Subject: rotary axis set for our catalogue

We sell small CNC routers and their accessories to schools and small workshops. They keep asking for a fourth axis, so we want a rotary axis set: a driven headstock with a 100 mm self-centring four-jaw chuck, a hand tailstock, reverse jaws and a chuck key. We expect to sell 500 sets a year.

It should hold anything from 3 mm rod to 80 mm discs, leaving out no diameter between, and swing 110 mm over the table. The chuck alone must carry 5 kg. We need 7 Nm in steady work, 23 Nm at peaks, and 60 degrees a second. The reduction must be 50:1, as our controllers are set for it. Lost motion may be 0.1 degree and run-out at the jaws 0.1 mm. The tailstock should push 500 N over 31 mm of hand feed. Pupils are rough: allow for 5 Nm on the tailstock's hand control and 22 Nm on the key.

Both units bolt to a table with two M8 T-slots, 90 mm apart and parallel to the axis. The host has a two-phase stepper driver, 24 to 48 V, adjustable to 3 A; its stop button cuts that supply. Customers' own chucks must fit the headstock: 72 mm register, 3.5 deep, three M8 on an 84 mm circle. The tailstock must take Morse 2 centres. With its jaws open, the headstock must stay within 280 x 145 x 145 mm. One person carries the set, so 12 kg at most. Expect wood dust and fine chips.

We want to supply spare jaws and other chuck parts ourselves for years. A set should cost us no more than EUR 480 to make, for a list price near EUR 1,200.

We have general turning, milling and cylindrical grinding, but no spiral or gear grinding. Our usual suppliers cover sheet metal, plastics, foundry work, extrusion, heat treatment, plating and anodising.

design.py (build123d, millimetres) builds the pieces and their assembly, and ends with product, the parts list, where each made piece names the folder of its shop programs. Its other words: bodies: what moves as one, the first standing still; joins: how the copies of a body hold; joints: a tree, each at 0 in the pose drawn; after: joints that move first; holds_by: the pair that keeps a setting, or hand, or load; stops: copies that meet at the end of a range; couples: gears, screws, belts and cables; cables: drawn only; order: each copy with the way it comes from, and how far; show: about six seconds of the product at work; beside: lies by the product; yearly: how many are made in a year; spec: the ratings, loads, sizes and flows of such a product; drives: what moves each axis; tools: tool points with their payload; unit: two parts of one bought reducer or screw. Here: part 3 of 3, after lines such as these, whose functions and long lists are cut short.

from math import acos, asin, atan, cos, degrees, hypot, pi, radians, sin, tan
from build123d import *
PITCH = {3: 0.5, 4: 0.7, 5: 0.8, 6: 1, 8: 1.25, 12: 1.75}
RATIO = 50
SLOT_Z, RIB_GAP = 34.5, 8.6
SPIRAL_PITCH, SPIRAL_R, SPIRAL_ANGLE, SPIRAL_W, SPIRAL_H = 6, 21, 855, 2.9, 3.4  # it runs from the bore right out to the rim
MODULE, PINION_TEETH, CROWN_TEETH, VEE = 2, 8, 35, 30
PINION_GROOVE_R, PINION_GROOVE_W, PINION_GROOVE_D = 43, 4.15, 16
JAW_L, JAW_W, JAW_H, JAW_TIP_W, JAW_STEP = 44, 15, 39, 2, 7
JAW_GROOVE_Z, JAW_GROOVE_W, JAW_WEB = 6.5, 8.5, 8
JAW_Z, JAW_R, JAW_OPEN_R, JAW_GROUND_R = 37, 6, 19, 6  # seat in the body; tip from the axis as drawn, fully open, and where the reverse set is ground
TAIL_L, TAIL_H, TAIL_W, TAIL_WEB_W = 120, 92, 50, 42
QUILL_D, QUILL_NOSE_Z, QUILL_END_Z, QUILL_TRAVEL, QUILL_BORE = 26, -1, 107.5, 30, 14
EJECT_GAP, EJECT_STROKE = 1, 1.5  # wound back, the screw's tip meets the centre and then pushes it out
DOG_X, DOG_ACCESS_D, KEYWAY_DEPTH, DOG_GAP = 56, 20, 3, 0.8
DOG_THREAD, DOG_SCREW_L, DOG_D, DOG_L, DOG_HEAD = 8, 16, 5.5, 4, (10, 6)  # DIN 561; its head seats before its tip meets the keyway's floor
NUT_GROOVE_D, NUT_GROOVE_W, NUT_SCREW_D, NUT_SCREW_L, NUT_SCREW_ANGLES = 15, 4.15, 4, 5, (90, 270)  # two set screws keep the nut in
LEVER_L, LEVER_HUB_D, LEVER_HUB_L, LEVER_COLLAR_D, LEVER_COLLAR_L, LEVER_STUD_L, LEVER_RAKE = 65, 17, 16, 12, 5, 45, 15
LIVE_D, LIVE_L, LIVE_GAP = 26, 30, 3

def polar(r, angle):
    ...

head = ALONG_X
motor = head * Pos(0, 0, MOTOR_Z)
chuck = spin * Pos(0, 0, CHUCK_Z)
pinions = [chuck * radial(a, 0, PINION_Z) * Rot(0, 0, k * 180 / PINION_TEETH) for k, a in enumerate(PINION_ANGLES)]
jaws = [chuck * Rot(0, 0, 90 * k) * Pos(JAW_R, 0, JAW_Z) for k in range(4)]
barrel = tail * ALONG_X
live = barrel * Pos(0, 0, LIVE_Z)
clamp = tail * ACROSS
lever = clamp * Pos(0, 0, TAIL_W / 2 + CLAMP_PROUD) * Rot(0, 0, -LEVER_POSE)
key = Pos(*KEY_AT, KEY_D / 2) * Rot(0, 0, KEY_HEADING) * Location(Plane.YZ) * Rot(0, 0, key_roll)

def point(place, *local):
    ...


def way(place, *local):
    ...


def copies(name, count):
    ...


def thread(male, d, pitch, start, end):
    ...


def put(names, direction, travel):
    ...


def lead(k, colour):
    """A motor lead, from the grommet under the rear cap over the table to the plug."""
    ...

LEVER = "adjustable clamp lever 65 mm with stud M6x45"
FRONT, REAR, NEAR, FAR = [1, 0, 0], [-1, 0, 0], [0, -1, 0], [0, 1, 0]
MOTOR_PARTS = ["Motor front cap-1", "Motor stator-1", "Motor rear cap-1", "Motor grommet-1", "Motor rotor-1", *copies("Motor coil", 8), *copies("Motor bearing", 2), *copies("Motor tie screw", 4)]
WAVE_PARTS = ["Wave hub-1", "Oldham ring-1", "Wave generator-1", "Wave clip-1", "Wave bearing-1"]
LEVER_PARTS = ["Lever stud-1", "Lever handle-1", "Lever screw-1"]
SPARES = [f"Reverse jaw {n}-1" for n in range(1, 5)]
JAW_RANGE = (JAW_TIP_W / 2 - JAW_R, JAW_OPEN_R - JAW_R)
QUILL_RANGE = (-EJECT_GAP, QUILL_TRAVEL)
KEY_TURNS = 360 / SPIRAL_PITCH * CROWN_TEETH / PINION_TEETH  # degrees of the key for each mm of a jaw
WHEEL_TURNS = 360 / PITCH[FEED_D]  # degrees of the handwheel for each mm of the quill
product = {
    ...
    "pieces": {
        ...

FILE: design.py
        "Motor plug": {"bought": "keyed plug, 4 poles, 2.5 mm pitch, 5 A", "material": "PA6", "finish": "white plastic", "grams": 2},
        "Lever stud": {"bought": LEVER, "material": "steel", "finish": "blackened steel", "grams": 18, "threads": [thread(True, 6, PITCH[6], (0, 0, 0), (0, 0, -LEVER_STUD_L))]},
        "Lever handle": {"bought": LEVER, "material": "zinc", "finish": "black paint", "grams": 48},
        "Lever screw": {"bought": LEVER, "material": "steel", "finish": "zinc steel", "grams": 2},
        "Cap screw": {"bought": "ISO4762 M3x10"},
        "Ring gear screw": {"bought": "ISO4762 M3x12"},
        "Cover screw": {"bought": "ISO4762 M4x10"},
        "Flexspline screw": {"bought": "ISO4762 M4x12"},  # class 12.9, at 4.5 Nm: they carry 34 Nm by friction, and the two pins as much again at half their shear load
        "Flange screw": {"bought": "ISO4762 M5x20"},  # class 12.9, at 9 Nm
        "Motor screw": {"bought": "ISO4762 M5x14", "finish": "blackened steel"},
        "Chuck bolt": {"bought": "ISO4762 M8x20", "finish": "blackened steel"},
        "Set screw": {"bought": "ISO4026 M3x4"},
        "Nut screw": {"bought": "ISO4026 M4x5"},
        "Dog screw": {"bought": "hexagon head screw with dog point DIN 561 M8x16", "material": "steel", "finish": "blackened steel", "grams": 9,
                      "threads": [thread(True, DOG_THREAD, PITCH[DOG_THREAD], (0, 0, 0), (0, 0, DOG_L - DOG_SCREW_L))]},
        "Dowel": {"bought": "ISO2338 3x10"},
        "Spring pin": {"bought": "coiled spring pin ISO 8748 3x10, heavy duty", "material": "spring steel", "finish": "blackened steel", "grams": 0.4},
        "Thrust washer": {"bought": "hardened support washer DIN 988 12x18x1.2", "material": "steel", "finish": "steel", "grams": 1.3},
        "Hub washer": {"bought": "ISO7089 M10"},
        "Bush": {"bought": "sintered bronze bush 12x16x12", "material": "sintered bronze", "finish": "bronze", "grams": 7},
        "Feather key": {"bought": "parallel key DIN 6885 A 3x3x8", "material": "steel", "finish": "steel", "grams": 0.5},
        "Wheel washer": {"bought": "ISO7089 M8"},
        "Wheel nut": {"bought": "ISO7040 M8"},
    },
    "bodies": {
        "frame": ["Block-1"],
        "spindle": ["Spindle-1", *copies("Spindle bearing inner ring", 2), "Ring nut-1", "Flexspline-1", "Clamp washer-1", *copies("Flexspline screw", 6),
                    *copies("Spring pin", 2), "Dowel-1", "Chuck flange-1", *copies("Flange screw", 4), *copies("Chuck bolt", 3), "Chuck body-1", *copies("Retaining pin", 2), "Chuck cover-1", *copies("Cover screw", 3)],
        "rotor": ["Motor rotor-1", *WAVE_PARTS, *copies("Set screw", 2)],
        "scroll": ["Scroll-1"],
        **{f"pinion {n}": [f"Pinion-{n}"] for n in (1, 2)},
        **{f"jaw {n}": [f"Jaw {n}-1"] for n in range(1, 5)},
        "handwheel": ["Feed screw-1", "Hub washer-1", "Feather key-1", "Handwheel-1", "Wheel washer-1", "Wheel nut-1"],
        "quill": ["Quill-1", "Feed nut-1", *copies("Nut screw", 2), "Centre body-1", "Centre cap-1", "Centre bearing outer ring-1", "Thrust bearing housing ring-1", "Needle bearing-1"],
        "point": ["Centre point-1", "Centre bearing inner ring-1", "Centre shim-1", "Thrust bearing shaft ring-1"],
        "lever": LEVER_PARTS,
        "clamp nut": ["Clamp nut-1"],
    },
    "joins": [
        ["Lip seal-1", "Front cap-1", "press"],
        ["Dowel-1", "Spindle-1", "press"],
        *[[pin, piece, "press"] for pin in copies("Spring pin", 2) for piece in ("Spindle-1", "Flexspline-1")],
        ["Spindle bearing inner ring-1", "Spindle-1", "press"],
        ["Feed nut-1", "Quill-1", "press"],
        ["Bush-1", "Rear cap-1", "press"],
        ["Centre body-1", "Quill-1", "press"],  # a self-holding Morse taper, which the feed screw ejects
        ["Centre cap-1", "Centre body-1", "press"],
        ["Centre bearing inner ring-1", "Centre point-1", "press"],
        ["Needle bearing-1", "Centre body-1", "press"],
        ["Key bar-1", "Key shank-1", "press"],
        ["Key spring-1", "Key shank-1", "press"],
        # Medium thread locker
        ["Ring nut-1", "Spindle-1", "glue"],
        *[[screw, "Wave hub-1", "glue"] for screw in copies("Set screw", 2)],
        *[[screw, "Quill-1", "glue"] for screw in copies("Nut screw", 2)],
    ],
    "joints": [
        {"name": "A", "type": "hinge", "on": "frame", "moves": "spindle", "at": point(head, 0, 0, 0), "axis": FRONT},
        {"name": "rotor", "type": "hinge", "on": "frame", "moves": "rotor", "at": point(motor, 0, 0, 0), "axis": FRONT},
        # The jaws grip 2 to 38 across, the reverse set 32 to 67 and from 66 up; turned further, the jaws wind right out to be changed
        {"name": "key", "type": "hinge", "on": "spindle", "moves": "pinion 2", "at": point(pinions[1], 0, 0, PINION_GROOVE_R), "axis": way(pinions[1], 0, 0, 1),
         "range": [mm * KEY_TURNS for mm in JAW_RANGE]},
        {"name": "scroll", "type": "hinge", "on": "spindle", "moves": "scroll", "at": point(chuck, 0, 0, SLOT_Z), "axis": FRONT},
        {"name": "second pinion", "type": "hinge", "on": "spindle", "moves": "pinion 1", "at": point(pinions[0], 0, 0, PINION_GROOVE_R), "axis": way(pinions[0], 0, 0, 1)},
        *[{"name": f"jaw {k + 1}", "type": "slide", "on": "spindle", "moves": f"jaw {k + 1}", "at": point(place, JAW_L / 2, 0, JAW_GROOVE_Z), "axis": way(place, 1, 0, 0),
           "range": list(JAW_RANGE)} for k, place in enumerate(jaws)],
        {"name": "clamp nut", "type": "slide", "on": "frame", "moves": "clamp nut", "at": point(clamp, 0, 0, -TAIL_W / 3), "axis": NEAR, "range": [0, PITCH[6] / 2], "after": {"clamp": 180}},
        {"name": "clamp", "type": "screw", "on": "clamp nut", "moves": "lever", "at": point(lever, 0, 0, 0), "axis": FAR, "pitch": PITCH[6], "range": [0, 180],
         "holds_by": ["Lever stud-1", "Clamp sleeve-1"]},
        {"name": "handwheel", "type": "hinge", "on": "frame", "moves": "handwheel", "at": point(barrel, 0, 0, TAIL_L), "axis": REAR, "range": [mm * WHEEL_TURNS for mm in QUILL_RANGE], "after": {"clamp": 90}},
        {"name": "quill", "type": "slide", "on": "frame", "moves": "quill", "at": point(barrel, 0, 0, DOG_X), "axis": REAR, "range": list(QUILL_RANGE), "holds_by": ["Clamp nut-1", "Quill-1"]},
        {"name": "live point", "type": "hinge", "on": "quill", "moves": "point", "at": point(live, 0, 0, LIVE_L / 2), "axis": FRONT},
    ],
    "stops": [
        {"joint": "key", "at": JAW_RANGE[0] * KEY_TURNS, "between": ["Jaw 1-1", "Jaw 2-1"]},
        {"joint": "handwheel", "at": -EJECT_GAP * WHEEL_TURNS, "between": ["Centre body-1", "Feed screw-1"]},
        {"joint": "handwheel", "at": QUILL_TRAVEL * WHEEL_TURNS, "between": ["Quill-1", "Dog screw-1"]},
    ],
    "couples": [
        {"follows": "rotor", "drive": "A", "ratio": -RATIO, "between": ["Wave bearing-1", "Flexspline-1"], "unit": True},
        {"follows": "scroll", "drive": "key", "ratio": -PINION_TEETH / CROWN_TEETH, "between": ["Scroll-1", "Pinion-2"]},
        {"follows": "second pinion", "drive": "scroll", "ratio": -CROWN_TEETH / PINION_TEETH, "between": ["Pinion-1", "Scroll-1"]},
        *[{"follows": f"jaw {n}", "drive": "scroll", "ratio": -SPIRAL_PITCH / 360, "between": [f"Jaw {n}-1", "Scroll-1"]} for n in range(1, 5)],
        {"follows": "quill", "drive": "handwheel", "ratio": 1 / WHEEL_TURNS, "between": ["Feed nut-1", "Feed screw-1"], "left": True},
    ],
    # The ratings are the gear set's. At 1.6 A the motor gives 0.64 Nm: it stalls at 23 Nm here, and driven back it slips at 44, under the set's 46 Nm collision limit.
    "drives": [{"joint": "A", "by": ["Motor stator-1", "Motor rotor-1"], "rated": 7, "peak": 23, "speed": 60, "brake": False}],
    "tools": [{"on": "Chuck body-1", "at": point(chuck, 0, 0, JAW_Z + JAW_H), "payload_kg": 5}],
    # Supply: 24 to 48 V DC in the host machine's cabinet, whose chopper driver is set to 1.6 A a phase, to spare the gear set, and feeds the four-pole plug.
    # Phase A: red and green; phase B: yellow and blue; leads of 0.5 mm2. There is no brake, encoder, sensor or fan.
    # The host's stop button cuts the driver's supply.
    "cables": [lead(k, colour) for k, colour in enumerate(("red", "yellow", "green", "blue"))],
    # The screws in the block, the flange and the chuck's cover go in with medium thread locker; gear set, scroll and feed screw are greased.
    "order": [
        {"put": ["Block-1"]},
        # The spindle is built on the bench: a sleeve presses the front bearing on by its inner ring, and the nut is set to 0.3 Nm of drag.
        {"group": "spindle", "steps": [
            {"put": ["Spindle-1"]},
            put("Dowel-1", FRONT, 15),
            put(copies("Spring pin", 2), REAR, 15),
            put(["Spindle bearing outer ring-1", "Spindle bearing inner ring-1"], REAR, 65),
            put("Outer spacer-1", REAR, 50),
            put(["Spindle bearing outer ring-2", "Spindle bearing inner ring-2"], REAR, 35),
            put("Ring nut-1", REAR, 20),
            put("Flexspline-1", REAR, 15),  # pushed over the pins by its boss
            put("Clamp washer-1", REAR, 30),
            put(copies("Flexspline screw", 6), REAR, 35)]},
        put("@spindle", FRONT, 95),
        {"group": "front cap", "steps": [{"put": ["Front cap-1"]}, put("Lip seal-1", FRONT, 15), put("Cap O-ring-1", REAR, 10)]},
        put("@front cap", FRONT, 35),
        put(copies("Cap screw", 4), FRONT, 20),
        put("Ring gear-1", REAR, 25),
        put(copies("Ring gear screw", 6), REAR, 30),
        {"group": "motor ring", "steps": [{"put": ["Motor ring-1"]}, put("Motor O-ring-1", FRONT, 10), put("Face O-ring-1", REAR, 10)]},
        put("@motor ring", REAR, 20),
        {"group": "motor", "steps": [
            {"put": MOTOR_PARTS},
            put(WAVE_PARTS, FRONT, 25),
            put("Set screw-1", way(head, 1, 0, 0), 12),
            put("Set screw-2", way(head, 0, 1, 0), 12)]},
        put("@motor", REAR, 35),
        put(copies("Motor screw", 4), REAR, 70),
        put("Motor plug-1", [0, 0, 1], 20),  # crimped to the four leads
        {"group": "chuck", "steps": [
            {"put": ["Chuck body-1"]},
            put("Scroll-1", REAR, 50),
            *[put(f"Pinion-{k + 1}", way(place, 0, 0, 1), 45) for k, place in enumerate(pinions)],
            put(copies("Retaining pin", 2), REAR, 35),
            put("Chuck cover-1", REAR, 35),
            put(copies("Cover screw", 3), REAR, 25),
            put("Chuck flange-1", REAR, 15),
            put(copies("Chuck bolt", 3), REAR, 30)]},
        put("@chuck", FRONT, 20),
        put(copies("Flange screw", 4), FRONT, 85),
        *[put(f"Jaw {k + 1}-1", way(place, 1, 0, 0), 50) for k, place in enumerate(jaws)],  # wound in by their dots, one first
        {"group": "quill", "steps": [
            {"put": ["Quill-1"]},
            put("Feed nut-1", FRONT, 25),
            *[put(f"Nut screw-{k + 1}", way(barrel, *polar(1, a), 0), 12) for k, a in enumerate(NUT_SCREW_ANGLES)]]},
        {"group": "feed", "steps": [
            {"put": ["Rear cap-1"]},
            put("Bush-1", FRONT, 20),
            put("Thrust washer-1", REAR, 15),
            put("Feed screw-1", REAR, 55),
            put("Hub washer-1", FRONT, 35),
            put("Feather key-1", [0, 0, 1], 10),
            put("Handwheel-1", FRONT, 35),
            put("Wheel washer-1", FRONT, 15),
            put("Wheel nut-1", FRONT, 15)]},
        {"group": "point", "steps": [
            {"put": ["Centre point-1"]},
            put(["Centre bearing outer ring-1", "Centre bearing inner ring-1"], FRONT, 50),
            put("Centre shim-1", FRONT, 45),
            put(["Thrust bearing shaft ring-1", "Thrust bearing housing ring-1"], FRONT, 45)]},
        {"group": "live centre", "steps": [{"put": ["Centre body-1"]}, put("Needle bearing-1", REAR, 55), put("@point", REAR, 55), put("Centre cap-1", REAR, 30)]},
        {"group": "tailstock", "steps": [
            {"put": ["Tailstock body-1"]},
            put("@quill", REAR, 120),
            put("Dog screw-1", [0, 0, -1], 60),
            put("Clamp nut-1", NEAR, 30),  # both seat on the quill, which squares them up
            put("Clamp sleeve-1", FAR, 30),
            put(LEVER_PARTS, FAR, 55),
            put("@feed", FRONT, 60),
            put("@live centre", REAR, 70)]},
        put("@tailstock", [0, 0, 1], 100),
        *[put(jaw, NEAR if jaw == SPARES[3] else [0, 0, 1], 30) for jaw in SPARES],
        {"group": "key", "steps": [{"put": ["Key shank-1"]}, put("Key bar-1", way(key, 1, 0, 0), 75), put("Key spring-1", way(key, 0, 0, -1), 30)]},
        put("@key", [0, 0, 1], 30),
    ],
    "show": [
        {"move": {"key": JAW_RANGE[1] * KEY_TURNS}, "seconds": 1},
        {"move": {"key": -3 * KEY_TURNS, "clamp": 90}, "seconds": 1},
        {"move": {"handwheel": 25 * WHEEL_TURNS}, "seconds": 1.2},
        {"move": {"clamp": 0}, "seconds": 0.4},
        {"move": {"A": 90, "live point": 90}, "seconds": 1.5},
        {"move": {"A": 270, "live point": 270}, "seconds": 3, "steady": True},
    ],
    "beside": [*SPARES, "Key shank-1", "Key bar-1", "Key spring-1"],
    "spec": {"grams": 9000,
             "work": [{"drive": "handwheel", "by": "hand", "out": "quill", "travel": EJECT_GAP + QUILL_TRAVEL, "newtons": 500}],
             "loads": [{"joint": "A", "newton_metres": 7}, {"on": "Centre point-1", "newtons": 2600, "way": FRONT},
                       {"joint": "handwheel", "newton_metres": 5}, {"joint": "key", "newton_metres": 22}]},
}
